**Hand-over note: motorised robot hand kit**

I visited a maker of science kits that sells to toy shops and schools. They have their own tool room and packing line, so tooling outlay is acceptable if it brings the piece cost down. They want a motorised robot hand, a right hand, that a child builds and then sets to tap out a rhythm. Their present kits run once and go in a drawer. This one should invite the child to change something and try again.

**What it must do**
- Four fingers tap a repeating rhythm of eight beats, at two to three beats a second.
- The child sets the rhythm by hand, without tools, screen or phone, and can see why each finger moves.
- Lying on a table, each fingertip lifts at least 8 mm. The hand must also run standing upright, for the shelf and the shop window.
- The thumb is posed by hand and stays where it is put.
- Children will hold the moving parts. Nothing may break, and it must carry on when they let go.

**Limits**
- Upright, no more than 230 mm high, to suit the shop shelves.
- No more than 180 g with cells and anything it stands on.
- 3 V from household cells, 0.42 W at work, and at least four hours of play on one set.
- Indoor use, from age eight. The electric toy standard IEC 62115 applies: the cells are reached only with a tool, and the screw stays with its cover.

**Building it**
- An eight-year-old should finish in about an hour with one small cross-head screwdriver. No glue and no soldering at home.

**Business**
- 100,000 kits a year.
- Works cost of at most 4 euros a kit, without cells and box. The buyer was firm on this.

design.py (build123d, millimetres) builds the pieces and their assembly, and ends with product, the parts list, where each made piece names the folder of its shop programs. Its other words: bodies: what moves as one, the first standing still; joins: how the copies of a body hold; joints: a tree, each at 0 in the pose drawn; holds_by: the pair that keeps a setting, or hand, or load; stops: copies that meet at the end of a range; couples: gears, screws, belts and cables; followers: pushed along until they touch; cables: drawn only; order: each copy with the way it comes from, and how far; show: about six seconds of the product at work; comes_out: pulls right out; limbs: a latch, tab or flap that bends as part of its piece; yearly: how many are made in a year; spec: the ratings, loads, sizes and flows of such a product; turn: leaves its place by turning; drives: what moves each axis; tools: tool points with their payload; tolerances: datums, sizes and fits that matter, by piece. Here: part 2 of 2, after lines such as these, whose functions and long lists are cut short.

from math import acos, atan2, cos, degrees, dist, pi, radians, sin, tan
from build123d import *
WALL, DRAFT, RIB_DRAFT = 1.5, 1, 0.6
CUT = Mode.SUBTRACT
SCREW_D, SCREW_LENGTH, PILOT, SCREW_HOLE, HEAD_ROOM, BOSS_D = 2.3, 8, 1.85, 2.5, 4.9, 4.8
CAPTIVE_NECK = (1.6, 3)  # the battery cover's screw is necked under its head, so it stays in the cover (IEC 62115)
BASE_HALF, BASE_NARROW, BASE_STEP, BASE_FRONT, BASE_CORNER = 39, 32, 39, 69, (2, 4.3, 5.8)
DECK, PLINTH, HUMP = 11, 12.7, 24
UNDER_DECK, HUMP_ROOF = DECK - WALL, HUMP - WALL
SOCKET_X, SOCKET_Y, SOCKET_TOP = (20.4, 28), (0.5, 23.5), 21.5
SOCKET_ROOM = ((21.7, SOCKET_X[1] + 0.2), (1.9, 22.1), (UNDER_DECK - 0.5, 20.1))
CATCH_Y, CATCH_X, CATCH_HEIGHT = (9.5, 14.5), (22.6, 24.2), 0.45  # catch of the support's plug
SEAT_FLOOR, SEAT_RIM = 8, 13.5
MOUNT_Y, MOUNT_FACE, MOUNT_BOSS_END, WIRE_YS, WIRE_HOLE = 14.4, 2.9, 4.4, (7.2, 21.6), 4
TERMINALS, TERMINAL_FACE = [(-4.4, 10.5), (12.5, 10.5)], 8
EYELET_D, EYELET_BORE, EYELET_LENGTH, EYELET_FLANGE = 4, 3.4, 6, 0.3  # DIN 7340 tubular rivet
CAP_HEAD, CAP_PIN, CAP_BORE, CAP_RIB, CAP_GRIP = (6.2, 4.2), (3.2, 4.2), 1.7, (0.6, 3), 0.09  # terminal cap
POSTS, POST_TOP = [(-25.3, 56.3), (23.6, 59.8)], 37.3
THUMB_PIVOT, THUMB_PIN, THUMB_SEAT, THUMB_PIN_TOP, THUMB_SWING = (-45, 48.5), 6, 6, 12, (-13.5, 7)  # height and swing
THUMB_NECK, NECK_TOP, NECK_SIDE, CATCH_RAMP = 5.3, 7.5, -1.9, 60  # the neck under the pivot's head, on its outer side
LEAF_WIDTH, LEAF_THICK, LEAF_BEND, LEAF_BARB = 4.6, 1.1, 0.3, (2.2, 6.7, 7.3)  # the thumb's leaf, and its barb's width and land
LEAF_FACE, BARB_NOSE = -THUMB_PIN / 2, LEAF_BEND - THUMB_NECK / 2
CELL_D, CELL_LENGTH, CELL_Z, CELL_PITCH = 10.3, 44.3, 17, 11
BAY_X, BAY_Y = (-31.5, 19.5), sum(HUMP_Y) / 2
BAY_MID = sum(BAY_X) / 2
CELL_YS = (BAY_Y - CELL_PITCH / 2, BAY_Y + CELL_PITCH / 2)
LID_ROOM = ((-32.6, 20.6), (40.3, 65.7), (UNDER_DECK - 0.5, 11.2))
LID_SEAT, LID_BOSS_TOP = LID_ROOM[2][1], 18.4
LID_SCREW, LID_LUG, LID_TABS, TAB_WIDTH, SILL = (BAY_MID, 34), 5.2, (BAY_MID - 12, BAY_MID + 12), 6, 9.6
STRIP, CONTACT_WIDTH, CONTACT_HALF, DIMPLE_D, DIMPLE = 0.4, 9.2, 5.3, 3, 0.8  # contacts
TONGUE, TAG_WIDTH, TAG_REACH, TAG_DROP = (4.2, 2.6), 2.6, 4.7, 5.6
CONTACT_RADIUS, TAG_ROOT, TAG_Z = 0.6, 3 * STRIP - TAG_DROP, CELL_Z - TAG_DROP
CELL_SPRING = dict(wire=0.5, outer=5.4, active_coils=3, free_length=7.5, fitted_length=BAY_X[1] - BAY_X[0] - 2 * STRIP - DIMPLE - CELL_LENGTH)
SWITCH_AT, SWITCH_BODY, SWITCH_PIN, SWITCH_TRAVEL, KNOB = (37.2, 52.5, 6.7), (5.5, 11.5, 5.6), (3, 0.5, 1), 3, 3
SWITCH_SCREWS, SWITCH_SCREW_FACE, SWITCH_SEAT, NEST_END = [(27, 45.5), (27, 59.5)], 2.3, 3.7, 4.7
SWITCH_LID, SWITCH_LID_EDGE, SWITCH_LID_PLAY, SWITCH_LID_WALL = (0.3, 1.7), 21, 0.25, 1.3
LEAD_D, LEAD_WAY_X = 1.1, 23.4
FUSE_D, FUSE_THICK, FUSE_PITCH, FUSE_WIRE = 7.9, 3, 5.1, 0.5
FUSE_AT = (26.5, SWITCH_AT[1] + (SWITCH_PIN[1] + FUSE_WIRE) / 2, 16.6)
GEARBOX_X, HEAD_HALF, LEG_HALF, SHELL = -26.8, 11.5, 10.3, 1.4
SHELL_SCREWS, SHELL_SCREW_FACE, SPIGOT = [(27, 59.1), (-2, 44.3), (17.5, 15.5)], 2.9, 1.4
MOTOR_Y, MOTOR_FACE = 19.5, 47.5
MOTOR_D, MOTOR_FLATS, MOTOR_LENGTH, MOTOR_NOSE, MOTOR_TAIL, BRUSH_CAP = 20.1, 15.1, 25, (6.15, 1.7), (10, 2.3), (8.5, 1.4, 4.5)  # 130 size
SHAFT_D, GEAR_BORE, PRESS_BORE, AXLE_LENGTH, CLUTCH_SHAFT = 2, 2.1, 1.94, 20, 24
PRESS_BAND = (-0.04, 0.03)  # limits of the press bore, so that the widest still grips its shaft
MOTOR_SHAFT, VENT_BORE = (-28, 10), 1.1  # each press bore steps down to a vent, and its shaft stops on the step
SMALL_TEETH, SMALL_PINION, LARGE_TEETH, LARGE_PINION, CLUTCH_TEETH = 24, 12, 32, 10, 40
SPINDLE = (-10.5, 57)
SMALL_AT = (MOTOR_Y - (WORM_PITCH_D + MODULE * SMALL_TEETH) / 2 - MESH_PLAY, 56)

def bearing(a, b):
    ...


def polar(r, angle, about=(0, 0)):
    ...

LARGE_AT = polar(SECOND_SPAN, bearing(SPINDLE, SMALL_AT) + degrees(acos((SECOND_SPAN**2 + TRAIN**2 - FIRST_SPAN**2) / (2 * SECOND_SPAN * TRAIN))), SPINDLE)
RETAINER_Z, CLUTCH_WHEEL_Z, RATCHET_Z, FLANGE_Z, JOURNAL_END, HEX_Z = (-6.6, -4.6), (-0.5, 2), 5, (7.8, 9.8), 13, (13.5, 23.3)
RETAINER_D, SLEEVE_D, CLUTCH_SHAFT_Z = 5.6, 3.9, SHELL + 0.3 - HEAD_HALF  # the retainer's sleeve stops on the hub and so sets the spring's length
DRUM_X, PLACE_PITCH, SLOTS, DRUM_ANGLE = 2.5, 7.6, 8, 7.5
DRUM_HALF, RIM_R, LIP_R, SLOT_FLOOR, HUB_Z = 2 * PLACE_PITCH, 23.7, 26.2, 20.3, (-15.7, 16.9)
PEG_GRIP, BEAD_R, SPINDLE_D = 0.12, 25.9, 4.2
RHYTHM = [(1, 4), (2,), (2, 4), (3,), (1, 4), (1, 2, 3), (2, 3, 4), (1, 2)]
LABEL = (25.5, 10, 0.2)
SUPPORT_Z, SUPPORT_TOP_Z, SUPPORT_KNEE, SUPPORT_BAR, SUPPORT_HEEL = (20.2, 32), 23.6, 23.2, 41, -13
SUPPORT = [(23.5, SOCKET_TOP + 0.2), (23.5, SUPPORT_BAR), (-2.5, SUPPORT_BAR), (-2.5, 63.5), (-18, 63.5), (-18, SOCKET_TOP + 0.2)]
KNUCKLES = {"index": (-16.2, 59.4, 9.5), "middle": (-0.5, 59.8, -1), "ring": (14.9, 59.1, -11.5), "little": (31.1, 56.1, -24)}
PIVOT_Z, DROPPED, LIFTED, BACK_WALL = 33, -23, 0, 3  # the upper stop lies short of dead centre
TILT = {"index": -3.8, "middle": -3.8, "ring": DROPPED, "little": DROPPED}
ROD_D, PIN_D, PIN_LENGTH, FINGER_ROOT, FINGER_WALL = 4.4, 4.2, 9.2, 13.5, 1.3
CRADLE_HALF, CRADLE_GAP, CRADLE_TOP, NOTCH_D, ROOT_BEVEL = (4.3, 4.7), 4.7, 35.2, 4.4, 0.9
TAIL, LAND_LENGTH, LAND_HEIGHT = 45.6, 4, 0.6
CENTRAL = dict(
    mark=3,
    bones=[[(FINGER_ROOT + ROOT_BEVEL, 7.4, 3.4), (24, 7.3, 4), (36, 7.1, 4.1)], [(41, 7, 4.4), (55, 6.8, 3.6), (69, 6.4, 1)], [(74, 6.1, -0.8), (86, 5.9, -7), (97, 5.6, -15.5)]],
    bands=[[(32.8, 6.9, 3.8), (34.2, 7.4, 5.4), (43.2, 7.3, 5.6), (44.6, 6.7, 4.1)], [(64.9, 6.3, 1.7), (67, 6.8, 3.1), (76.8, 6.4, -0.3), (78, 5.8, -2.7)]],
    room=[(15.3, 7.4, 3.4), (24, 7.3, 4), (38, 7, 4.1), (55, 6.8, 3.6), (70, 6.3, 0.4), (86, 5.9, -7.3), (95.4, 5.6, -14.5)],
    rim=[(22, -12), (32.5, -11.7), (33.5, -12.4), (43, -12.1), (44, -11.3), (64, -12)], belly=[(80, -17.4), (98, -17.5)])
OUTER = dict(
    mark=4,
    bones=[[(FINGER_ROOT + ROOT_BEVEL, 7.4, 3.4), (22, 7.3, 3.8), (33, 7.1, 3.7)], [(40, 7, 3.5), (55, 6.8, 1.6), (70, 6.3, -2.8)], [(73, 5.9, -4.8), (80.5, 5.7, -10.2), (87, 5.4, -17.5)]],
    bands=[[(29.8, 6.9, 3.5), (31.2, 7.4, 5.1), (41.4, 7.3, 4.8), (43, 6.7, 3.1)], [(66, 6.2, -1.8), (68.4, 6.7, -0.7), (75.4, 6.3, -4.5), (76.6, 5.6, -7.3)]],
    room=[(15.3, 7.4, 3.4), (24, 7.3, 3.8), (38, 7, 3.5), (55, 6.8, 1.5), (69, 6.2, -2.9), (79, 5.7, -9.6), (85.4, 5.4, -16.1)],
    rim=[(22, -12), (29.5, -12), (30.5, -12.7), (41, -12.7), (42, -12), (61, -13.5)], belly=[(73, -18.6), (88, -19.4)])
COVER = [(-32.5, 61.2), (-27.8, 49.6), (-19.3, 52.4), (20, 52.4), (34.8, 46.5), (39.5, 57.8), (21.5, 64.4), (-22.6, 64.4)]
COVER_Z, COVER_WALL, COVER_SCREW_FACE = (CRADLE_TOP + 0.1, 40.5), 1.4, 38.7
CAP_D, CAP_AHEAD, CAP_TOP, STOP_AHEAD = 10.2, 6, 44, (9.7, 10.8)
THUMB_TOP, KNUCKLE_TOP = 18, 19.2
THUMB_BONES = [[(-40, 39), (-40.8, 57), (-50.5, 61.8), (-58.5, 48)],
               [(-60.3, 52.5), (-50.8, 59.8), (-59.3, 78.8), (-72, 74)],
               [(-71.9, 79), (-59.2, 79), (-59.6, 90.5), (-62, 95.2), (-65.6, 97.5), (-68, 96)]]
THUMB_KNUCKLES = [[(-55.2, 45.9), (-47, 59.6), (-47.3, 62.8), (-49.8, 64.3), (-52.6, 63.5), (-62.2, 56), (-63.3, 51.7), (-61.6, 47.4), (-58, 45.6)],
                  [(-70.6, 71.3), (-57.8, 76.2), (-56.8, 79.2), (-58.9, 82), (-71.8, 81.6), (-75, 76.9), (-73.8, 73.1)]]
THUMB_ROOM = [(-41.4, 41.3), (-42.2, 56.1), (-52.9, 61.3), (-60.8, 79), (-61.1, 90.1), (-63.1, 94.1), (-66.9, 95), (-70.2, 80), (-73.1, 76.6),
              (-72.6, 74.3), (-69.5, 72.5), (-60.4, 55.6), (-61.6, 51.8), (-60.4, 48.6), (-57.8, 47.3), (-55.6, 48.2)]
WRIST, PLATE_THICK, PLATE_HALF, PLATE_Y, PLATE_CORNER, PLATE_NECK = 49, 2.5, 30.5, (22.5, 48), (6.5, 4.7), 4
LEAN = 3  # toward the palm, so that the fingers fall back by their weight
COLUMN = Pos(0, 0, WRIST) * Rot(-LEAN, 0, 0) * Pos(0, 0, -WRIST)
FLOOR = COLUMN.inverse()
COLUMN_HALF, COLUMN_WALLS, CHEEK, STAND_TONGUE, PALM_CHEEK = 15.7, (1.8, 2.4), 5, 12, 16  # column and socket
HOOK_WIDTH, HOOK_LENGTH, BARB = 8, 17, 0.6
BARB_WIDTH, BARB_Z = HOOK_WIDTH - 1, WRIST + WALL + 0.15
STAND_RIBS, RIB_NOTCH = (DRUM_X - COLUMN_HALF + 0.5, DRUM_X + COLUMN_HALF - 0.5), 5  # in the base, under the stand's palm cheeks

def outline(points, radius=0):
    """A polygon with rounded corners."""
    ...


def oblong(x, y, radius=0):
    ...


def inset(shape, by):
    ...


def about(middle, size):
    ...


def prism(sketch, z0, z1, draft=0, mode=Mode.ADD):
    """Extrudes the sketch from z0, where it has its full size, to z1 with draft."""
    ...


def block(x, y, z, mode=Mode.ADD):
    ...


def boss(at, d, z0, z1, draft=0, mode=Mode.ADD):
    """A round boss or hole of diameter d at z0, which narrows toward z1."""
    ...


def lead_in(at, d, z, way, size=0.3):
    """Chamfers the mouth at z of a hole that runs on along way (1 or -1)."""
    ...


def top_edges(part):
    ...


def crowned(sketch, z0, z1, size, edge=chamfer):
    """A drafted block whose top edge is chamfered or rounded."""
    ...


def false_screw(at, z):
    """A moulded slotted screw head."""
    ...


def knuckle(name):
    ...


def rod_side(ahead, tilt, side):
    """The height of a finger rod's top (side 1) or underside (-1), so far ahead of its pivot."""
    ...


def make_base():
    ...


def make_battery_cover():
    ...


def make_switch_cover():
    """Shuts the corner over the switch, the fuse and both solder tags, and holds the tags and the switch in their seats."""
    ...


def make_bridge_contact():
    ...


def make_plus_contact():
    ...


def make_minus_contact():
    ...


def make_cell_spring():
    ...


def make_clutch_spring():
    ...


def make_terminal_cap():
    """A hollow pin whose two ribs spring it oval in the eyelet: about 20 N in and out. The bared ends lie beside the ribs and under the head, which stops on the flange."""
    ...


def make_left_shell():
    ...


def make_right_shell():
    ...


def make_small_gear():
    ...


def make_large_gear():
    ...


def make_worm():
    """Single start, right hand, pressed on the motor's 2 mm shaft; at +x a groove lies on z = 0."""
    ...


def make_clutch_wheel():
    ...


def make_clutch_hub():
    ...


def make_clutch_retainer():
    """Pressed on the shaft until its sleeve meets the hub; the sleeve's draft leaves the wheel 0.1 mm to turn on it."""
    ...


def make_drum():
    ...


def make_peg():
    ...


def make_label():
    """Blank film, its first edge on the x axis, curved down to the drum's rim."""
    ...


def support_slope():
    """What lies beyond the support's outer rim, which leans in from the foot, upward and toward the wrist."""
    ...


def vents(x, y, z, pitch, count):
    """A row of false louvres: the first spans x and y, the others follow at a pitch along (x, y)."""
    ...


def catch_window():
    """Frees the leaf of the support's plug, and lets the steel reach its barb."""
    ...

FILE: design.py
def make_drum_support():
    inside, outside = SUPPORT_Z
    wall = 1.8
    floor = inside + wall
    (plug_z, _), plug_x, (socket_floor, plug_top) = SOCKET_ROOM
    with BuildPart() as support:
        prism(outline(SUPPORT, 1.6), outside, inside, DRAFT)
        prism(oblong(SOCKET_Y, (DECK, SUPPORT_KNEE), 0.5), outside, SOCKET_X[1], DRAFT)
        # The plug, with crush ribs that grip in the socket
        prism(oblong((plug_x[0] + 0.2, plug_x[1] - 0.2), (DECK + 0.1, plug_top - 0.05), 0.4), SOCKET_X[1] + 0.1, plug_z + 0.4, RIB_DRAFT)
        for y in (DECK + 2.2, plug_top - 2.2):
            grip = 0.045 - (y - socket_floor) * tan(radians(RIB_DRAFT))
            block((plug_x[0] - grip, plug_x[1] + grip), about(y, 1.2), (plug_z + 1.5, SOCKET_X[1] + 0.1))
        for x in (plug_x[0] + 4, plug_x[1] - 4):
            block(about(x, 1.2), (plug_top - 1, plug_top + 0.05), (plug_z + 1.5, SOCKET_X[1] + 0.1))
        prism(oblong((plug_x[0] + 1.5, plug_x[1] - 1.5), (DECK + 1.4, plug_top - 1.3)), plug_z, outside - SHELL, DRAFT, CUT)
        prism(inset(outline(SUPPORT), wall), outside, floor, DRAFT, CUT)
        prism(oblong((SOCKET_Y[0] + wall, SOCKET_Y[1] - wall), (plug_top + 0.1, SUPPORT_KNEE + 0.8)), outside, SOCKET_X[1] + SHELL, DRAFT, CUT)
        # A leaf between two slits clicks into the socket's roof; its barb has a ramp each way, so a firm pull frees it
        leaf_top, barb_top = plug_top - 0.05, plug_top + CATCH_HEIGHT
        add(catch_window(), mode=CUT)
        for x in ((CATCH_Y[0] - 1.3, CATCH_Y[0]), (CATCH_Y[1], CATCH_Y[1] + 1.3)):
            prism(oblong(x, (plug_top - 2, plug_top + 0.5)), plug_z, outside - SHELL, RIB_DRAFT, CUT)
        with BuildSketch(Plane.YZ.offset(CATCH_Y[0] + 0.1)):
            Polygon((leaf_top - 0.3, CATCH_X[0]), (leaf_top, CATCH_X[0]), (barb_top, CATCH_X[1] - 0.6), (barb_top, CATCH_X[1] - 0.3), (leaf_top, CATCH_X[1]), (leaf_top - 0.3, CATCH_X[1]), align=None)
        extrude(amount=CATCH_Y[1] - CATCH_Y[0] - 0.2, dir=(1, 0, 0))
        add(support_slope(), mode=CUT)
        # Vents and a screw head, for show
        vents((-14.8, -5.7), (42, 43), floor, (0, 1.9), 10)
        vents((2, 3), (26.5, 37.5), floor, (2.1, 0), 9)
        false_screw((-10.3, 31), floor)
        # Spindle, with four pips that take the drum's end thrust
        boss(SPINDLE, SPINDLE_D, inside + 0.2, inside - 6.5, RIB_DRAFT)
        boss(SPINDLE, SPINDLE_D - 0.2, inside - 6.5, inside - 7.7, 35)
        with Locations(SPINDLE):
            with PolarLocations(0, 4):
                block((1.5, 4), about(0, 1.1), (inside - 0.6, inside + 0.2))
    return support.part


def finger_section(y, half, top, bevel=1.2, lean=0):
    """Across a finger: drafted flanks, bevelled shoulders, and a skirt that the rim trims."""
    flank = lambda z: half - z * tan(radians(DRAFT))
    right = [(flank(-24), -24), (flank(top - bevel), top - bevel), (flank(top) - bevel, top)]
    return Face(Wire.make_polygon([(x, y + lean * z, z) for x, z in right + [(-x, z) for x, z in right[::-1]]]))


def below_rim(kind):
    """What lies on the palm side of the rod's middle and of the body's rim."""
    end = kind["belly"][-1]
    with BuildPart() as below:
        with BuildSketch(Plane.YZ):
            with BuildLine():
                Polyline(end, (130, end[1]), (130, -50), (-70, -50), (-70, 0), (FINGER_ROOT, 0), (FINGER_ROOT + 0.3, -3), (FINGER_ROOT + 2.1, -3), *kind["rim"])
                ThreePointArc(kind["rim"][-1], *kind["belly"])
            make_face()
        extrude(amount=40, both=True)
    return below.part


def finger(kind):
    """One lever about its pivot: tail, cross pins and a hollow body of three bones and two knuckle bands."""
    lean, (root, root_half, root_top), (tip, tip_half, _) = tan(radians(2)), kind["bones"][0][0], kind["bones"][-1][-1]
    with BuildPart() as lever:
        for rows in kind["bones"]:
            loft([finger_section(*row, lean=lean * (row[0] == root) - lean * (row[0] == tip)) for row in rows])
        # The root is bevelled all round, and the tip at its two corners
        loft([finger_section(FINGER_ROOT, root_half - ROOT_BEVEL, root_top - ROOT_BEVEL, 0.7, lean), finger_section(root, root_half, root_top, lean=lean)], ruled=True)
        for side in (-1, 1):
            with Locations(Location((side * tip_half, tip, 0), (0, 0, -side * 45))):
                prism(oblong((-4, 4), (-0.6, 4)), 0, -24, 2, CUT)
        for rows in kind["bands"]:
            loft([finger_section(*row, bevel=1.1) for row in rows], ruled=True)
        ends = {kind["room"][0][0]: lean, kind["room"][-1][0]: -lean}
        loft([finger_section(y, half - FINGER_WALL, top - WALL, 0.7, ends.get(y, 0)) for y, half, top in kind["room"]], mode=CUT)
        add(below_rim(kind), mode=CUT)
        prism(oblong(about(0, 1.4), (FINGER_ROOT + 1, FINGER_ROOT + 9)), 2.7, -2, RIB_DRAFT)  # this rib ties the rod to the back
        with BuildPart() as rod:
            add(Solid.make_cylinder(ROD_D / 2, TAIL + FINGER_ROOT + 1, Plane((0, -TAIL, 0), x_dir=(1, 0, 0), z_dir=(0, 1, 0))))
            add(Solid.make_cylinder(PIN_D / 2, PIN_LENGTH, Plane((-PIN_LENGTH / 2, 0, 0), x_dir=(0, 1, 0), z_dir=(1, 0, 0))))
            chamfer([rod.edges().sort_by(Axis.Y)[0], rod.edges().sort_by(Axis.X)[0], rod.edges().sort_by(Axis.X)[-1]], 0.25)
            with BuildSketch(Plane.YZ):
                Polygon((-TAIL, LAND_HEIGHT), (LAND_LENGTH - TAIL, LAND_HEIGHT), (LAND_LENGTH - TAIL + ROD_D, LAND_HEIGHT + ROD_D / 2), (-TAIL, ROD_D), align=None)
            extrude(amount=ROD_D, both=True, mode=CUT)
            with BuildSketch(Plane.XY.offset(ROD_D / 2 - 0.35)):  # a triangle or a square tells the two kinds apart
                with Locations((0, -4.5)):
                    RegularPolygon(1.2, kind["mark"], rotation=90 - 45 * (kind["mark"] == 4))
            extrude(amount=1, mode=CUT)
    return lever.part


def make_central_finger():
    return finger(CENTRAL)


def make_outer_finger():
    return finger(OUTER)


def barb_window():
    """The way of the side core that forms the back of the leaf's barb: through the root face, which lies against the base, and the eye."""
    width, _, land_top = LEAF_BARB
    with BuildPart() as window:
        with BuildSketch(Plane.YZ.offset(BARB_NOSE)):
            add(oblong(about(0, width), (land_top, THUMB_TOP - WALL)))
        extrude(amount=25, taper=-DRAFT)
    return window.part


def make_thumb():
    width, land_foot, land_top = LEAF_BARB
    with BuildPart() as thumb:
        with Locations(Pos(-THUMB_PIVOT[0], -THUMB_PIVOT[1])):
            for points in THUMB_BONES:
                add(crowned(outline(points), THUMB_SEAT, THUMB_TOP, 1.1))
            for points in THUMB_KNUCKLES:
                add(crowned(outline(points), THUMB_SEAT, KNUCKLE_TOP, 1.5))
            prism(outline(THUMB_ROOM), THUMB_SEAT, THUMB_TOP - WALL, DRAFT, CUT)
        # The eye is tied to the wall behind it, and open on its outer side
        with BuildPart():
            boss((0, 0), THUMB_PIN + 3.2, THUMB_TOP - 1.3, THUMB_SEAT, RIB_DRAFT)
            prism(outline([(-2.5, -5), (0.9, -6.7), (0.9, 0), (-2.5, 0)]), THUMB_TOP - 1.3, THUMB_SEAT, RIB_DRAFT)
            block((4, 6), (-6, 6), (0, THUMB_TOP), CUT)
            prism(oblong((-6, NECK_SIDE + 0.1), (-6, 6)), THUMB_SEAT, THUMB_TOP, RIB_DRAFT, CUT)
        boss((0, 0), THUMB_PIN + 0.22, THUMB_SEAT, THUMB_TOP - WALL, RIB_DRAFT, CUT)
        lead_in((0, 0), THUMB_PIN + 0.2, THUMB_SEAT, 1)
        add(barb_window(), mode=CUT)
        # There a leaf clicks its barb under the pivot's head (8 N to pull off) and presses on the neck with 1.2 N, at 0.4 % strain: the thumb stays where it is set
        prism(oblong((LEAF_FACE - LEAF_THICK - 0.2, LEAF_FACE), about(0, LEAF_WIDTH + 0.1)), THUMB_TOP - 1.3, THUMB_SEAT + 0.1, RIB_DRAFT)
        with BuildSketch(Plane.XZ):
            root = LEAF_FACE - 0.2
            Polygon((root, THUMB_SEAT + 0.1), (BARB_NOSE, land_foot), (BARB_NOSE, land_top), (root, land_top + (BARB_NOSE - root) / tan(radians(CATCH_RAMP))), align=None)
        extrude(amount=width / 2 - 0.1, both=True)
    return thumb.part


def rod_ways():
    """Where the tails pass the hinge cover's skirt."""
    with BuildPart() as ways:
        with Locations(*[knuckle(name) for name in KNUCKLES]):
            prism(oblong(about(0, ROD_D + 1.2), (-9.5, -4)), COVER_Z[0] - 1, COVER_Z[1] - COVER_WALL, 2)
    return ways.part


def knuckle_cap():
    """A round cap with a false cross recess, and the ridge over its rod."""
    bottom, top = COVER_Z
    with BuildPart() as cap:
        boss((0, CAP_AHEAD), CAP_D, bottom, CAP_TOP, DRAFT)
        fillet(top_edges(cap), 0.9)
        prism(oblong((-1.9, 1.9), (-6.4, 2)), top - 0.1, top + 1.5, 25)
        for x, y in ((3.8, 1.3), (1.3, 3.8)):
            prism(oblong(about(0, x), about(CAP_AHEAD, y)), CAP_TOP, CAP_TOP - 1.2, 12, CUT)
    return cap.part


def make_hinge_cover():
    bottom, top = COVER_Z
    roof = top - COVER_WALL
    with BuildPart() as cover:
        add(crowned(outline(COVER, 1.4), bottom, top, 0.6, fillet))
        with Locations(*[knuckle(name) for name in KNUCKLES]):
            add(knuckle_cap())
        prism(inset(outline(COVER), COVER_WALL), bottom, roof, DRAFT, CUT)
        with Locations(*[knuckle(name) for name in KNUCKLES]):
            boss((0, CAP_AHEAD), CAP_D - 2 * COVER_WALL, bottom, CAP_TOP - 2.2, DRAFT, CUT)
            for side in (-1, 1):  # keepers over the cross pins
                prism(oblong(about(side * 3.4, 1.3), (-3, 2.2)), roof + 0.2, bottom, DRAFT)
            prism(oblong(about(0, 3), STOP_AHEAD), bottom + 0.2, rod_side(STOP_AHEAD[0], LIFTED, 1), DRAFT)  # upper stop of the rod
        add(rod_ways(), mode=CUT)
        with Locations(*POSTS):
            boss((0, 0), 7.4, roof + 0.2, bottom, DRAFT)
            boss((0, 0), BOSS_D + 0.45, bottom, POST_TOP, mode=CUT)
            boss((0, 0), HEAD_ROOM, COVER_SCREW_FACE, CAP_TOP, mode=CUT)
            boss((0, 0), SCREW_HOLE, bottom, top, mode=CUT)
    return cover.part


def column(walls, foot):
    """The stand's column from its foot up, or with no walls the room in it. Above the wrist its cheeks close on the base's thickness."""
    (side, face), slope = walls, tan(radians(RIB_DRAFT))
    section = oblong(about(0, 2 * (COLUMN_HALF + side)), (-DECK - STAND_TONGUE * slope - face, PALM_CHEEK * slope + face))
    with BuildPart() as part:
        prism(inset(section, (foot - WRIST) * tan(radians(DRAFT))), foot, WRIST, DRAFT)
        prism(section, WRIST, WRIST + PALM_CHEEK, RIB_DRAFT)
    return part.part


def make_stand():
    """Built along its column, so the plate lies at a slant."""
    (back, front), (dx, dy) = PLATE_Y, PLATE_CORNER
    half = [(PLATE_HALF - dx, -front), (PLATE_HALF, dy - front), (PLATE_HALF, -back - dy), (PLATE_HALF - dx, -back), (COLUMN_HALF + 3.5, -back), (COLUMN_HALF + 3.5, PLATE_NECK)]
    with BuildPart() as stand:
        with Locations((0, FLOOR.position.Y)):
            prism(outline(half + [(-x, y) for x, y in half[::-1]], 1), -3, 4, DRAFT)
        add(FLOOR * Box(200, 200, PLATE_THICK, align=(Align.CENTER, Align.CENTER, Align.MIN), mode=Mode.PRIVATE), mode=Mode.INTERSECT)
        chamfer(stand.faces().sort_by(SortBy.AREA)[-2:].sort_by(Axis.Z)[-1].edges(), 0.3)
        with Locations((0, FLOOR.position.Y - (back + front) / 2)):
            with GridLocations(2 * PLATE_HALF - 8.5, 13, 2, 2):
                boss((0, 0), 3, -3, 4, mode=CUT)
        add(column(COLUMN_WALLS, 1))
        add(column((0, 0), -2), mode=CUT)
        # The base's wrist edge stands on the side walls, in a socket: two tall cheeks on the ribs of its palm side, and a tongue on its deck.
        # Only the tongue passes between the terminal bosses, so the stand does not seat back to front.
        top, tongue = WRIST + PALM_CHEEK, sum(x for x, _ in TERMINALS) / 2 - DRUM_X
        for side in (-1, 1):
            prism(oblong(sorted((side * (COLUMN_HALF - 0.4), side * 25)), (-20, 0.5)), top, WRIST, RIB_DRAFT, CUT)
        block((-25, 25), (-20, -DECK / 2), (WRIST + STAND_TONGUE, top), CUT)
        for x in ((-25, tongue - 4.6), (tongue + 4.6, 25)):
            prism(oblong(x, (-20, -DECK / 2)), WRIST + STAND_TONGUE, WRIST + CHEEK, DRAFT, CUT)
        prism(oblong((-25, 25), (-DECK / 2, 0.5)), top, top - 1, 30, CUT)
        prism(oblong((-25, 25), (-DECK - 0.5, -DECK / 2)), WRIST + STAND_TONGUE, WRIST + STAND_TONGUE - 1, 30, CUT)
        # The hook snaps over the base's rear wall; a fingernail lifts it with 5 N
        block(about(0, HOOK_WIDTH + 2), (-1, 5), (WRIST + CHEEK, top), CUT)
        for side in (-1, 1):
            prism(oblong(about(side * (HOOK_WIDTH / 2 + 1.1), 2.4), (-1, 5)), top, WRIST - HOOK_LENGTH, RIB_DRAFT, CUT)
        with BuildSketch(Plane.YZ):
            Polygon((0.5, BARB_Z), (-BARB, BARB_Z), (-BARB, BARB_Z + 0.8), (0.5, WRIST + CHEEK - 0.3), align=None)
        extrude(amount=BARB_WIDTH / 2, both=True)
    return stand.part


def motor_can(play=0):
    """The outside of a 130-size motor, front face on z = 0, flats toward x."""
    with BuildPart() as can:
        with BuildSketch():
            Circle(MOTOR_D / 2 + play)
            Rectangle(MOTOR_FLATS + 2 * play, 30, mode=Mode.INTERSECT)
        extrude(amount=-MOTOR_LENGTH)
        boss((0, 0), MOTOR_NOSE[0] + 2 * play, 0, MOTOR_NOSE[1])
        boss((0, 0), MOTOR_TAIL[0] + 2 * play, -MOTOR_LENGTH, -MOTOR_LENGTH - MOTOR_TAIL[1])
    return can.part


def make_motor():
    with BuildPart() as motor:
        add(motor_can())
        block((7, MOTOR_FLATS / 2 + BRUSH_CAP[1]), about(0, BRUSH_CAP[0]), (-MOTOR_LENGTH, BRUSH_CAP[2] - MOTOR_LENGTH))
        for side in (-1, 1):  # solder tags
            block((7.3, 8), about(side * 5.2, 2), (1 - MOTOR_LENGTH, 3 - MOTOR_LENGTH))
        boss((0, 0), SHAFT_D + 0.06, 5, -30, mode=CUT)
    return motor.part


def pin(length):
    with BuildPart() as part:
        boss((0, 0), SHAFT_D, 0, length)
        chamfer(part.edges().filter_by(GeomType.CIRCLE), 0.2)
    return part.part


def make_motor_shaft():
    return pin(MOTOR_SHAFT[1] - MOTOR_SHAFT[0])


def make_axle():
    return pin(AXLE_LENGTH)


def make_clutch_shaft():
    return pin(CLUTCH_SHAFT)


def pan_head_screw(shank):
    """A cross-recessed pan head on a shank of that profile, from the tip up."""
    with BuildPart() as screw:
        with BuildSketch(Plane.XZ):
            Polygon((0, -SCREW_LENGTH), *shank, (2.2, 0), (2.2, 1.1), (1.45, 1.9), (0, 1.9), align=None)
        revolve(axis=Axis.Z)
        for x, y in ((2.6, 0.7), (0.7, 2.6)):
            prism(oblong(about(0, x), about(0, y)), 1.9, 0.7, 10, CUT)
    return screw.part


def make_screw():
    return pan_head_screw([(0.25, -SCREW_LENGTH), (SCREW_D / 2, 1.85 - SCREW_LENGTH), (SCREW_D / 2, 0)])


def make_captive_screw():
    neck, length = CAPTIVE_NECK
    return pan_head_screw([(neck / 2, -SCREW_LENGTH), (SCREW_D / 2, 0.5 - SCREW_LENGTH), (SCREW_D / 2, -length), (neck / 2, -length), (neck / 2, 0)])


def make_cell():
    with BuildPart() as cell:
        boss((0, 0), CELL_D, 0, CELL_LENGTH - 1.2)
        chamfer(cell.edges().filter_by(GeomType.CIRCLE), 0.4)
        boss((0, 0), 3.7, CELL_LENGTH - 1.2, CELL_LENGTH)
    return cell.part


def make_eyelet():
    with BuildPart() as eyelet:
        boss((0, 0), EYELET_D, 0, EYELET_LENGTH)
        boss((0, 0), 6, 0, -EYELET_FLANGE)
        boss((0, 0), EYELET_BORE, -1, EYELET_LENGTH, mode=CUT)
    return eyelet.part


def make_fuse():
    """About the middle of its disc; one leg is bent to lie on the tag, the other to lie along the switch's pin."""
    tag, pin_root = CELL_YS[0] - TAG_WIDTH / 2 + 0.3 - FUSE_AT[1], SWITCH_AT[0] - SWITCH_BODY[0] - 0.2 - FUSE_AT[0]
    legs = ((-FUSE_PITCH / 2, TAG_Z - FUSE_WIRE / 2, (-FUSE_PITCH / 2, tag)), (FUSE_PITCH / 2, SWITCH_AT[2], (pin_root, 0)))
    with BuildPart() as fuse:
        with BuildSketch(Plane.XZ):
            Circle(FUSE_D / 2)
        extrude(amount=FUSE_THICK / 2, both=True)
        for x, level, end in legs:
            with BuildLine() as path:
                FilletPolyline((x, 0, 0), (x, 0, level - FUSE_AT[2]), (*end, level - FUSE_AT[2]), radius=0.6)
            with BuildSketch(Plane.XY.move(Pos(x, 0))):
                Circle(FUSE_WIRE / 2)
            sweep(path=path.line)
    return fuse.part


def make_switch():
    depth, length, height = SWITCH_BODY
    with BuildPart() as switch:
        block((-depth, 0), about(0, length), about(0, height))
        block((-3, 0), about(0, KNOB + SWITCH_TRAVEL + 2), about(0, KNOB + 0.2), CUT)
        block((-1, 0), about(0, length), about(0, height))
        block((-1, 0), about(0, KNOB + SWITCH_TRAVEL), about(0, KNOB + 0.2), CUT)
        for y in (-SWITCH_TRAVEL, 0, SWITCH_TRAVEL):
            block((-depth - SWITCH_PIN[0], -depth), about(y, SWITCH_PIN[1]), about(0, SWITCH_PIN[2]))
    return switch.part


def make_switch_knob():
    with BuildPart() as knob:
        block((-2.9, -1.1), about(0, KNOB + 1.6), about(0, KNOB))
        block((-1.1, 5.8), about(0, KNOB), about(0, KNOB))
        for y in (-0.8, 0, 0.8):
            block((5.5, 6), about(y, 0.4), about(0, KNOB), CUT)
    return knob.part


def meshed(at, teeth, other_at, other_teeth, other_phase):
    """The angle at which a gear's first tooth stands when it meshes with the other."""
    line = bearing(other_at, at)
    return line + 180 + 180 / teeth - (other_phase - line) * other_teeth / teeth


LARGE_PHASE = meshed(LARGE_AT, LARGE_PINION, SPINDLE, CLUTCH_TEETH, DRUM_ANGLE)
SMALL_PHASE = meshed(SMALL_AT, SMALL_PINION, LARGE_AT, LARGE_TEETH, LARGE_PHASE)
WORM_PHASE = 270 - SMALL_PHASE * SMALL_TEETH

# Places: the hand stands on its wrist, its back toward -y
HAND = Pos(0, 0, WRIST) * Rot(90 - LEAN, 0, 0)
SIDE = HAND * Plane.YZ.location
GEARBOX = SIDE * Pos(0, 0, GEARBOX_X)
CLUTCH = GEARBOX * Pos(*SPINDLE) * Rot(0, 0, DRUM_ANGLE)
DRUM = SIDE * Pos(*SPINDLE, DRUM_X) * Rot(0, 0, DRUM_ANGLE)
FLIP = Rot(180, 0, 0)
PEGS = [(slot, place) for slot, places in enumerate(RHYTHM) for place in places]


def finger_place(name):
    return HAND * knuckle(name) * Pos(0, 0, PIVOT_Z) * Rot(TILT[name], 0, 0)


def bay_end(end, y, off=0):
    """On an end wall of the battery bay, z into the bay and y toward its roof."""
    inward = 1 - 2 * end
    return HAND * Plane((BAY_X[end] + inward * off, y, CELL_Z), x_dir=(0, inward, 0), z_dir=(inward, 0, 0)).location


if __name__ == "__main__":
    screw, peg, axle, cell, eyelet, cap = make_screw(), make_peg(), make_axle(), make_cell(), make_eyelet(), make_terminal_cap()
    central, outer, cell_spring = make_central_finger(), make_outer_finger(), make_cell_spring()
    assembly = Compound(children=[
        Pos(DRUM_X, 0, 0) * COLUMN * make_stand(),  # Stand-1
        HAND * make_base(),  # Base-1
        bay_end(0, BAY_Y) * make_bridge_contact(),  # Bridge contact-1
        bay_end(1, CELL_YS[0]) * make_plus_contact(),  # Plus contact-1
        HAND * Pos(*FUSE_AT) * make_fuse(),  # Fuse-1
        bay_end(1, CELL_YS[1]) * make_minus_contact(),  # Minus contact-1
        *[bay_end(end, y, STRIP) * cell_spring for end, y in enumerate(CELL_YS)],  # Cell spring
        *[bay_end(end, y, STRIP + CELL_SPRING["fitted_length"]) * cell for end, y in enumerate(CELL_YS)],  # Cell
        HAND * make_battery_cover(),  # Battery cover-1
        HAND * Pos(*SWITCH_AT) * make_switch(),  # Switch-1
        HAND * Pos(*SWITCH_AT) * Pos(0, SWITCH_TRAVEL / 2) * make_switch_knob(),  # Switch knob-1
        HAND * make_switch_cover(),  # Switch cover-1
        *[HAND * Pos(*at, TERMINAL_FACE) * eyelet for at in TERMINALS],  # Eyelet
        *[HAND * Pos(*at, TERMINAL_FACE - EYELET_FLANGE) * cap for at in TERMINALS],  # Terminal cap
        GEARBOX * make_right_shell(),  # Right shell-1
        GEARBOX * make_left_shell(),  # Left shell-1
        HAND * Pos(GEARBOX_X, MOTOR_Y, MOTOR_FACE) * make_motor(),  # Motor-1
        HAND * Pos(GEARBOX_X, MOTOR_Y, MOTOR_FACE + MOTOR_SHAFT[0]) * make_motor_shaft(),  # Motor shaft-1
        HAND * Pos(GEARBOX_X, MOTOR_Y, SMALL_AT[1]) * Rot(0, 0, WORM_PHASE) * make_worm(),  # Worm-1
        *[GEARBOX * Pos(*at, -AXLE_LENGTH / 2) * axle for at in (SMALL_AT, LARGE_AT)],  # Axle
        GEARBOX * Pos(*SMALL_AT) * Rot(0, 0, SMALL_PHASE) * make_small_gear(),  # Small gear-1
        GEARBOX * Pos(*LARGE_AT) * Rot(0, 0, LARGE_PHASE) * make_large_gear(),  # Large gear-1
        CLUTCH * make_clutch_hub(),  # Clutch hub-1
        CLUTCH * Pos(0, 0, CLUTCH_SHAFT_Z) * make_clutch_shaft(),  # Clutch shaft-1
        CLUTCH * make_clutch_wheel(),  # Clutch wheel-1
        CLUTCH * Pos(0, 0, RETAINER_Z[1]) * make_clutch_spring(),  # Clutch spring-1
        CLUTCH * make_clutch_retainer(),  # Clutch retainer-1
        DRUM * make_drum(),  # Drum-1
        *[DRUM * Rot(0, 0, 360 * slot / SLOTS) * Pos(SLOT_FLOOR, 0, (place - 2.5) * PLACE_PITCH) * Rot(-90, 0, 0) * peg for slot, place in PEGS],  # Peg
        DRUM * Rot(0, 0, 1.5 * 360 / SLOTS - degrees(LABEL[1] / RIM_R) / 2) * Plane((RIM_R, 0, 0), x_dir=(0, 0, -1), z_dir=(1, 0, 0)).location * make_label(),  # Label-1
        SIDE * make_drum_support(),  # Drum support-1
        finger_place("index") * outer,  # Outer finger-1
        finger_place("middle") * central,  # Central finger-1
        finger_place("ring") * central,  # Central finger-2
        finger_place("little") * outer,  # Outer finger-2
        HAND * make_hinge_cover(),  # Hinge cover-1
        HAND * Pos(*THUMB_PIVOT) * make_thumb(),  # Thumb-1
        *[GEARBOX * Pos(*at, -SHELL_SCREW_FACE) * FLIP * screw for at in SHELL_SCREWS],  # Screw
        HAND * Pos(GEARBOX_X, MOUNT_Y, MOUNT_FACE) * FLIP * screw,  # Screw-4
        *[HAND * Pos(*at, COVER_SCREW_FACE) * screw for at in POSTS],  # Screw
        HAND * Pos(*LID_SCREW, LID_SEAT - WALL + 0.3) * FLIP * make_captive_screw(),  # Captive screw-1
        *[HAND * Pos(*at, SWITCH_SCREW_FACE) * FLIP * screw for at in SWITCH_SCREWS],  # Screw
    ])


def spot(x, y, z):
    """A point of the hand's frame, as the hand stands."""
    return list((HAND * Pos(x, y, z)).position)


def way(x, y, z):
    return list(Vector(x, y, z).rotate(Axis.X, 90 - LEAN))


def made(name, material, finish):
    return {name: {"folder": name.lower().replace(" ", "_"), "material": material, "finish": finish}}


def finger_joint(name):
    x, y, splay = KNUCKLES[name]
    return {"name": name, "type": "hinge", "on": "frame", "moves": name, "at": spot(x, y, PIVOT_Z), "axis": way(*polar(1, splay), 0), "range": [DROPPED - TILT[name], LIFTED - TILT[name]]}


def gear_joint(name, at):
    return {"name": name, "type": "hinge", "on": "frame", "moves": name, "at": spot(GEARBOX_X, *at), "axis": way(-1, 0, 0)}


def finger_tip(name, kind):
    """The fingers only tap; they carry nothing."""
    tip, _, height = kind["bones"][-1][-1]
    return {"on": FINGERS[name], "at": list((finger_place(name) * Pos(0, tip, height - 1)).position), "payload_kg": 0}


def pegs_of(place):
    return [f"Peg-{k + 1}" for k, (_, at) in enumerate(PEGS) if abs(at - place) < 1]


def lead(colour, *stations):
    """An insulated lead through (point, direction) stations of the hand's frame."""
    return {"d": LEAD_D, "finish": f"{colour} plastic", "through": [["frame", spot(*at), way(*heading)] for at, heading in stations]}


def motor_lead(colour, side, hole, *onward):
    down, tag = (0, 0, -1), (GEARBOX_X + 7.9, MOTOR_Y + side * 5.2)
    return lead(colour, ((*tag, MOTOR_FACE - MOTOR_LENGTH + 1), down), ((*tag, MOTOR_FACE - MOTOR_LENGTH - 2), down), ((GEARBOX_X, hole, SEAT_FLOOR + 1.5), down), ((GEARBOX_X, hole, SEAT_FLOOR - 1.2), down), *onward)


def through_notch(depth):
    """In the switch cover's notch, so many leads' thicknesses under the deck."""
    return (LEAD_WAY_X, BASE_STEP + WALL + SWITCH_LID_WALL / 2, UNDER_DECK - depth * LEAD_D), BACK

def to_terminal(which, heading):
    """The end of a lead's sheath, at the rim of an eyelet's flange."""
    return tuple(Vector(*TERMINALS[which], TERMINAL_FACE - LEAD_D / 2) - Vector(heading).normalized() * CAP_HEAD[0] / 2), heading


def put(*copies, by=(0, 0, 1), travel=30):
    return {"put": list(copies), "from": way(*by), "travel": travel}


def lay_finger(copy, name):
    """A finger goes in tail first, under the pegs, and drops or swings into its cradle."""
    splay = KNUCKLES[name][2]
    if TILT[name] == DROPPED:
        return {"put": [copy], "path": [way(0, 0, 5), way(*polar(10, splay + 90), 0), way(0, 0, 60)]}
    tail = (finger_place(name) * Pos(0, -TAIL, LAND_HEIGHT)).position
    return {"put": [copy], "turn": {"at": list(tail), "axis": way(*polar(1, splay), 0), "angle": 8}, "path": [way(*polar(10, splay + 90), 1), way(0, 0, 60)]}


GREY, ORANGE, BLACK, WHITE = "#c4c5c6 plastic", "#f59d27 plastic", "#222224 plastic", "#efede6 plastic"
MOTOR, SWITCH = "130-size brushed DC motor 3 V 0.14 A, 5200 rpm unloaded", "slide switch SPDT 0.5 A 50 V"
FINGERS = {"index": "Outer finger-1", "middle": "Central finger-1", "ring": "Central finger-2", "little": "Outer finger-2"}
KINDS = {"middle": CENTRAL, "ring": CENTRAL, "index": OUTER, "little": OUTER}
ALL_PEGS = [f"Peg-{k + 1}" for k in range(len(PEGS))]
UNDER, OUTWARD, INWARD, BACK = (0, 0, -1), (1, 0, 0), (-1, 0, 0), (0, -1, 0)

product = {
    "name": "Motorised robot hand kit",
    "yearly": 100000,
    "pieces": {
        **made("Stand", "ABS", "#97989b plastic"), **made("Base", "ABS", "#b4b5b6 plastic"), **made("Switch cover", "ABS", "#b4b5b6 plastic"), **made("Drum", "ABS", GREY),
        **made("Right shell", "ABS", ORANGE), **made("Left shell", "ABS", ORANGE), **made("Drum support", "ABS", ORANGE),
        **made("Hinge cover", "ABS", ORANGE), **made("Battery cover", "ABS", ORANGE), **made("Clutch hub", "acetal (POM)", ORANGE),
        **made("Central finger", "ABS", BLACK), **made("Outer finger", "ABS", BLACK), **made("Thumb", "ABS", BLACK), **made("Peg", "ABS", BLACK),
        **made("Terminal cap", "PP", BLACK), **made("Label", "PET", "#f2d21a plastic"),
        **made("Worm", "acetal (POM)", WHITE), **made("Small gear", "PA6", WHITE), **made("Large gear", "acetal (POM)", WHITE),
        **made("Clutch wheel", "PA6", WHITE), **made("Clutch retainer", "acetal (POM)", WHITE),
        **made("Clutch spring", "spring steel", "spring steel"), **made("Cell spring", "spring steel", "nickel"),
        **made("Bridge contact", "steel DC01", "nickel"), **made("Plus contact", "steel DC01", "nickel"), **made("Minus contact", "steel DC01", "nickel"),
        "Motor": {"bought": MOTOR, "finish": "zinc steel", "material": "steel", "grams": 16},
        "Motor shaft": {"bought": MOTOR, "finish": "steel", "material": "steel", "grams": 1},
        "Switch": {"bought": SWITCH, "finish": "nickel", "material": "steel", "grams": 0.8},
        "Switch knob": {"bought": SWITCH, "finish": BLACK, "material": "PA6", "grams": 0.1},
        "Fuse": {"bought": "resettable PTC fuse, holds 0.5 A, trips at 1 A, radial", "finish": "#d9a521 plastic", "material": "HDPE", "grams": 0.3},
        "Eyelet": {"bought": "tubular rivet DIN 7340 A 4 x 0.3 x 6", "finish": "brass", "material": "brass", "grams": 0.2},
        "Axle": {"bought": f"ISO2338 {SHAFT_D}x{AXLE_LENGTH}"},
        "Clutch shaft": {"bought": f"ISO2338 {SHAFT_D}x{CLUTCH_SHAFT}"},
        "Screw": {"bought": f"TAPPING {SCREW_D}x{SCREW_LENGTH}"},
        "Captive screw": {"bought": f"captive thread-forming screw {SCREW_D} x {SCREW_LENGTH}, pan head, necked shank", "finish": "zinc steel", "material": "steel", "grams": 0.35,
                          "threads": [{"male": True, "d": SCREW_D, "pitch": -1, "from": [0, 0, -CAPTIVE_NECK[1]], "to": [0, 0, -SCREW_LENGTH]}]},
        "Cell": {"bought": "CELL AAA", "grams": 11.5},
    },
    "bodies": {
        "frame": ["Stand-1", "Base-1"],
        "drum": ["Clutch hub-1", "Clutch shaft-1", "Clutch wheel-1", "Clutch spring-1", "Clutch retainer-1", "Drum-1", "Label-1", *ALL_PEGS],
        "large gear": ["Large gear-1"], "small gear": ["Small gear-1"], "rotor": ["Motor shaft-1", "Worm-1"],
        **{name: [copy] for name, copy in FINGERS.items()},
        "thumb": ["Thumb-1"], "switch": ["Switch knob-1"],
    },
    "joins": [
        # The support grips by its crush ribs and is kept by its catch; the label is self-adhesive
        ["Stand-1", "Base-1", "snap"], ["Drum support-1", "Base-1", "snap"], ["Drum support-1", "Base-1", "press"], ["Worm-1", "Motor shaft-1", "press"],
        ["Clutch shaft-1", "Clutch hub-1", "press"], ["Clutch retainer-1", "Clutch shaft-1", "press"], ["Label-1", "Drum-1", "glue"],
        *[[f"Eyelet-{k}", "Base-1", "press"] for k in (1, 2)], *[[f"Terminal cap-{k}", f"Eyelet-{k}", "press"] for k in (1, 2)],
        # The contacts' barbs bite into their slots; each spring is centred by a tongue, and its end turn is soldered to the plate
        *[[f"{kind} contact-1", "Base-1", "press"] for kind in ("Bridge", "Plus", "Minus")],
        ["Cell spring-1", "Bridge contact-1", "solder"], ["Cell spring-2", "Minus contact-1", "solder"], ["Fuse-1", "Plus contact-1", "solder"], ["Fuse-1", "Switch-1", "solder"],
        # The pegs are a push fit between the sprung lips, and a finger slides them to any place
        *[[copy, "Drum-1", "press"] for copy in ALL_PEGS],
    ],
    "joints": [
        gear_joint("drum", SPINDLE), gear_joint("large gear", LARGE_AT), gear_joint("small gear", SMALL_AT),
        {"name": "rotor", "type": "hinge", "on": "frame", "moves": "rotor", "at": spot(GEARBOX_X, MOTOR_Y, MOTOR_FACE), "axis": way(0, 0, 1)},
        *[finger_joint(name) for name in FINGERS],
        {"name": "thumb", "type": "turn-slide", "on": "frame", "moves": "thumb", "at": spot(*THUMB_PIVOT, THUMB_SEAT), "axis": way(0, 0, 1),
         "range": {"turn": list(THUMB_SWING), "slide": [0, KNUCKLE_TOP - THUMB_SEAT]}, "comes_out": True, "holds_by": ["thumb leaf", "Base-1"]},
        {"name": "switch", "type": "slide", "on": "frame", "moves": "switch", "at": spot(*SWITCH_AT), "axis": way(0, -1, 0), "range": [0, SWITCH_TRAVEL], "holds_by": ["Switch knob-1", "Switch-1"]},
    ],
    # The leaf is drawn as moulded, so its barb stands into the pivot's neck by its preload
    "limbs": [{"name": "thumb leaf", "of": "Thumb-1", "box": [[LEAF_FACE - LEAF_THICK - 0.4, -LEAF_WIDTH / 2 - 0.3, THUMB_SEAT], [BARB_NOSE + 0.1, LEAF_WIDTH / 2 + 0.3, THUMB_TOP - WALL - 0.2]],
               "at": spot(THUMB_PIVOT[0] + LEAF_FACE - LEAF_THICK / 2, THUMB_PIVOT[1], THUMB_TOP - WALL - 0.2), "axis": way(0, 1, 0), "range": [0, 4.2]}],
    "stops": [
        *[{"joint": name, "at": end - TILT[name], "between": [copy, stop]} for name, copy in FINGERS.items() for end, stop in ((DROPPED, "Base-1"), (LIFTED, "Hinge cover-1"))],
        *[{"joint": "thumb.turn", "at": end, "between": ["Thumb-1", "Base-1"]} for end in THUMB_SWING],
        *[{"joint": "switch", "at": end, "between": ["Switch knob-1", "Switch-1"]} for end in (0, SWITCH_TRAVEL)],
    ],
    "couples": [
        {"follows": "large gear", "drive": "drum", "ratio": -CLUTCH_TEETH / LARGE_PINION, "between": ["Large gear-1", "Clutch wheel-1"]},
        {"follows": "small gear", "drive": "large gear", "ratio": -LARGE_TEETH / SMALL_PINION, "between": ["Small gear-1", "Large gear-1"]},
        {"follows": "rotor", "drive": "small gear", "ratio": SMALL_TEETH, "between": ["Worm-1", "Small gear-1"]},
    ],
    # Each finger's own weight keeps its tail up against the pegs. Off the stand, lying on its palm, the hand taps: the table stops the fingers 9 degrees below level, and a peg lifts a tip 9 to 10 mm, or 6 to 10 from between two places.
    "followers": [{"joint": name, "between": [copy, *pegs_of(k + 1)], "toward": -1} for k, (name, copy) in enumerate(FINGERS.items())]
    + [{"joint": "thumb leaf", "between": ["thumb leaf", "Base-1"], "toward": -1}],
    # 0.4 mN m at the motor x 256 x 0.32 efficiency; the clutch slips at the peak. Four fingers ask 10 mN m, and the speed is for that load.
    "drives": [{"joint": "drum", "by": ["Motor-1", "Motor shaft-1"], "rated": 0.03, "peak": 0.04, "speed": 110}],
    "tools": [finger_tip(name, kind) for name, kind in KINDS.items()],
    # One rail: 3 V from two AAA cells in series, 0.14 A at the rated torque and 0.5 A stalled. No driver, brake, encoder or sensor.
    # Plus contact - fuse - switch - red terminal - motor - black terminal - minus contact. The switch is the stop; the fuse is for a short circuit, and the clutch guards the motor.
    # Red is on the motor's plus tag, the right one seen from the rear with the brush cap up: the worm turns anticlockwise seen from its end, and the drum's top runs toward the fingers.
    # All four leads are knotted behind their notches, and each pair's bared ends lie under its cap; knots and ends are not drawn
    "cables": [
        lead("red", ((28.7, SWITCH_AT[1] - SWITCH_TRAVEL, SWITCH_AT[2]), INWARD), ((27, 49.4, 6.8), INWARD), ((LEAD_WAY_X, 45.6, 7.5), BACK), through_notch(1.5), ((LEAD_WAY_X - 1, 36, 7), (-0.5, -1, -0.2)),
             ((2, 23, 6.5), (-1, -0.8, 0)), to_terminal(0, BACK)),
        lead("black", ((LEAD_WAY_X, CELL_YS[1], TAG_Z - LEAD_D / 2), BACK), ((LEAD_WAY_X, 50, 9), BACK), through_notch(0.5), ((LEAD_WAY_X, 35, 8.8), BACK), ((14.5, 22, 7.8), (-0.5, -1, 0)), to_terminal(1, BACK)),
        motor_lead("red", 1, WIRE_YS[1], ((-23, WIRE_YS[1], 3), OUTWARD), ((STAND_RIBS[0], 19, 5), (1, -0.7, 0.3)), to_terminal(0, (1, -1, 0))),
        motor_lead("black", -1, WIRE_YS[0], ((-23, WIRE_YS[0], 3), OUTWARD), ((STAND_RIBS[0], WIRE_YS[0], 4.2), OUTWARD), ((TERMINALS[0][0], 5.5, 5), OUTWARD), to_terminal(1, (1, 1, 0))),
    ],
    "order": [
        {"put": ["Base-1"]},
        {"group": "bridge", "steps": [{"put": ["Bridge contact-1"]}, put("Cell spring-1", by=OUTWARD, travel=8)]}, put("@bridge", by=UNDER),
        {"group": "minus", "steps": [{"put": ["Minus contact-1"]}, put("Cell spring-2", by=INWARD, travel=8)]}, put("@minus", by=UNDER),
        {"group": "plus", "steps": [{"put": ["Plus contact-1"]}, put("Fuse-1", by=UNDER, travel=15)]}, put("@plus", by=UNDER),
        put("Eyelet-1", "Eyelet-2", by=UNDER), put("Switch-1", "Switch knob-1", by=UNDER), put("Switch cover-1", by=UNDER), put("Screw-7", "Screw-8", by=UNDER),
        {"group": "gearbox", "steps": [
            {"put": ["Right shell-1"]},
            {"group": "motor", "steps": [{"put": ["Motor-1", "Motor shaft-1"]}, put("Worm-1", travel=15)]}, put("@motor", by=OUTWARD),
            put("Axle-1", "Axle-2", by=OUTWARD), put("Large gear-1", by=OUTWARD), put("Small gear-1", by=OUTWARD),
            {"group": "clutch", "steps": [{"put": ["Clutch hub-1"]}, *[put(f"Clutch {part}-1", by=INWARD) for part in ("shaft", "wheel", "spring", "retainer")]]}, put("@clutch", by=OUTWARD),
            put("Left shell-1", by=OUTWARD, travel=40), put("Screw-1", "Screw-2", "Screw-3", by=INWARD)]},
        put("@gearbox", travel=50), put("Screw-4", by=UNDER), put("Terminal cap-1", "Terminal cap-2", by=UNDER),
        # The user sets the pegs last, turning each slot to the top; here they go in before the drum does
        {"group": "drum", "steps": [
            {"put": ["Drum-1"]}, put("Label-1", by=(0, *polar(1, DRUM_ANGLE + 1.5 * 360 / SLOTS)), travel=10),
            *[put(*[copy for copy, (_, at) in zip(ALL_PEGS, PEGS) if at == place], by=OUTWARD, travel=35) for place in sorted({at for _, at in PEGS})]]},
        put("@drum", by=OUTWARD, travel=60), put("Drum support-1", by=OUTWARD),
        *[lay_finger(FINGERS[name], name) for name in KINDS],
        put("Hinge cover-1"), put("Screw-5", "Screw-6"), put("Thumb-1"), put("Cell-1", "Cell-2", by=UNDER),
        {"put": ["Battery cover-1"], "turn": {"at": spot(BAY_MID, LID_ROOM[1][1], SILL), "axis": way(1, 0, 0), "angle": 15}, "path": [way(0, -2.5, -0.7), way(0, 0, -20)]},
        put("Captive screw-1", by=UNDER), put("Stand-1", by=(0, -1, 0), travel=70),
    ],
    "tolerances": {name: {"features": [{"at": [0, 0, z], "size": list(PRESS_BAND)}]} for name, z in (("Worm", 0), ("Clutch hub", FLANGE_Z[1]), ("Clutch retainer", RETAINER_Z[1]))},
    "show": [{"move": {"switch": SWITCH_TRAVEL}, "seconds": 0.4}, {"move": {"drum": 720}, "seconds": 6.6, "steady": True}, {"move": {"switch": 0}, "seconds": 0.4}],
    # The mass is an estimate: 150 g for the hand with its cells, and about 10 g for the stand
    "spec": {"grams": 160, "volts": 3, "watts": 0.42},
}
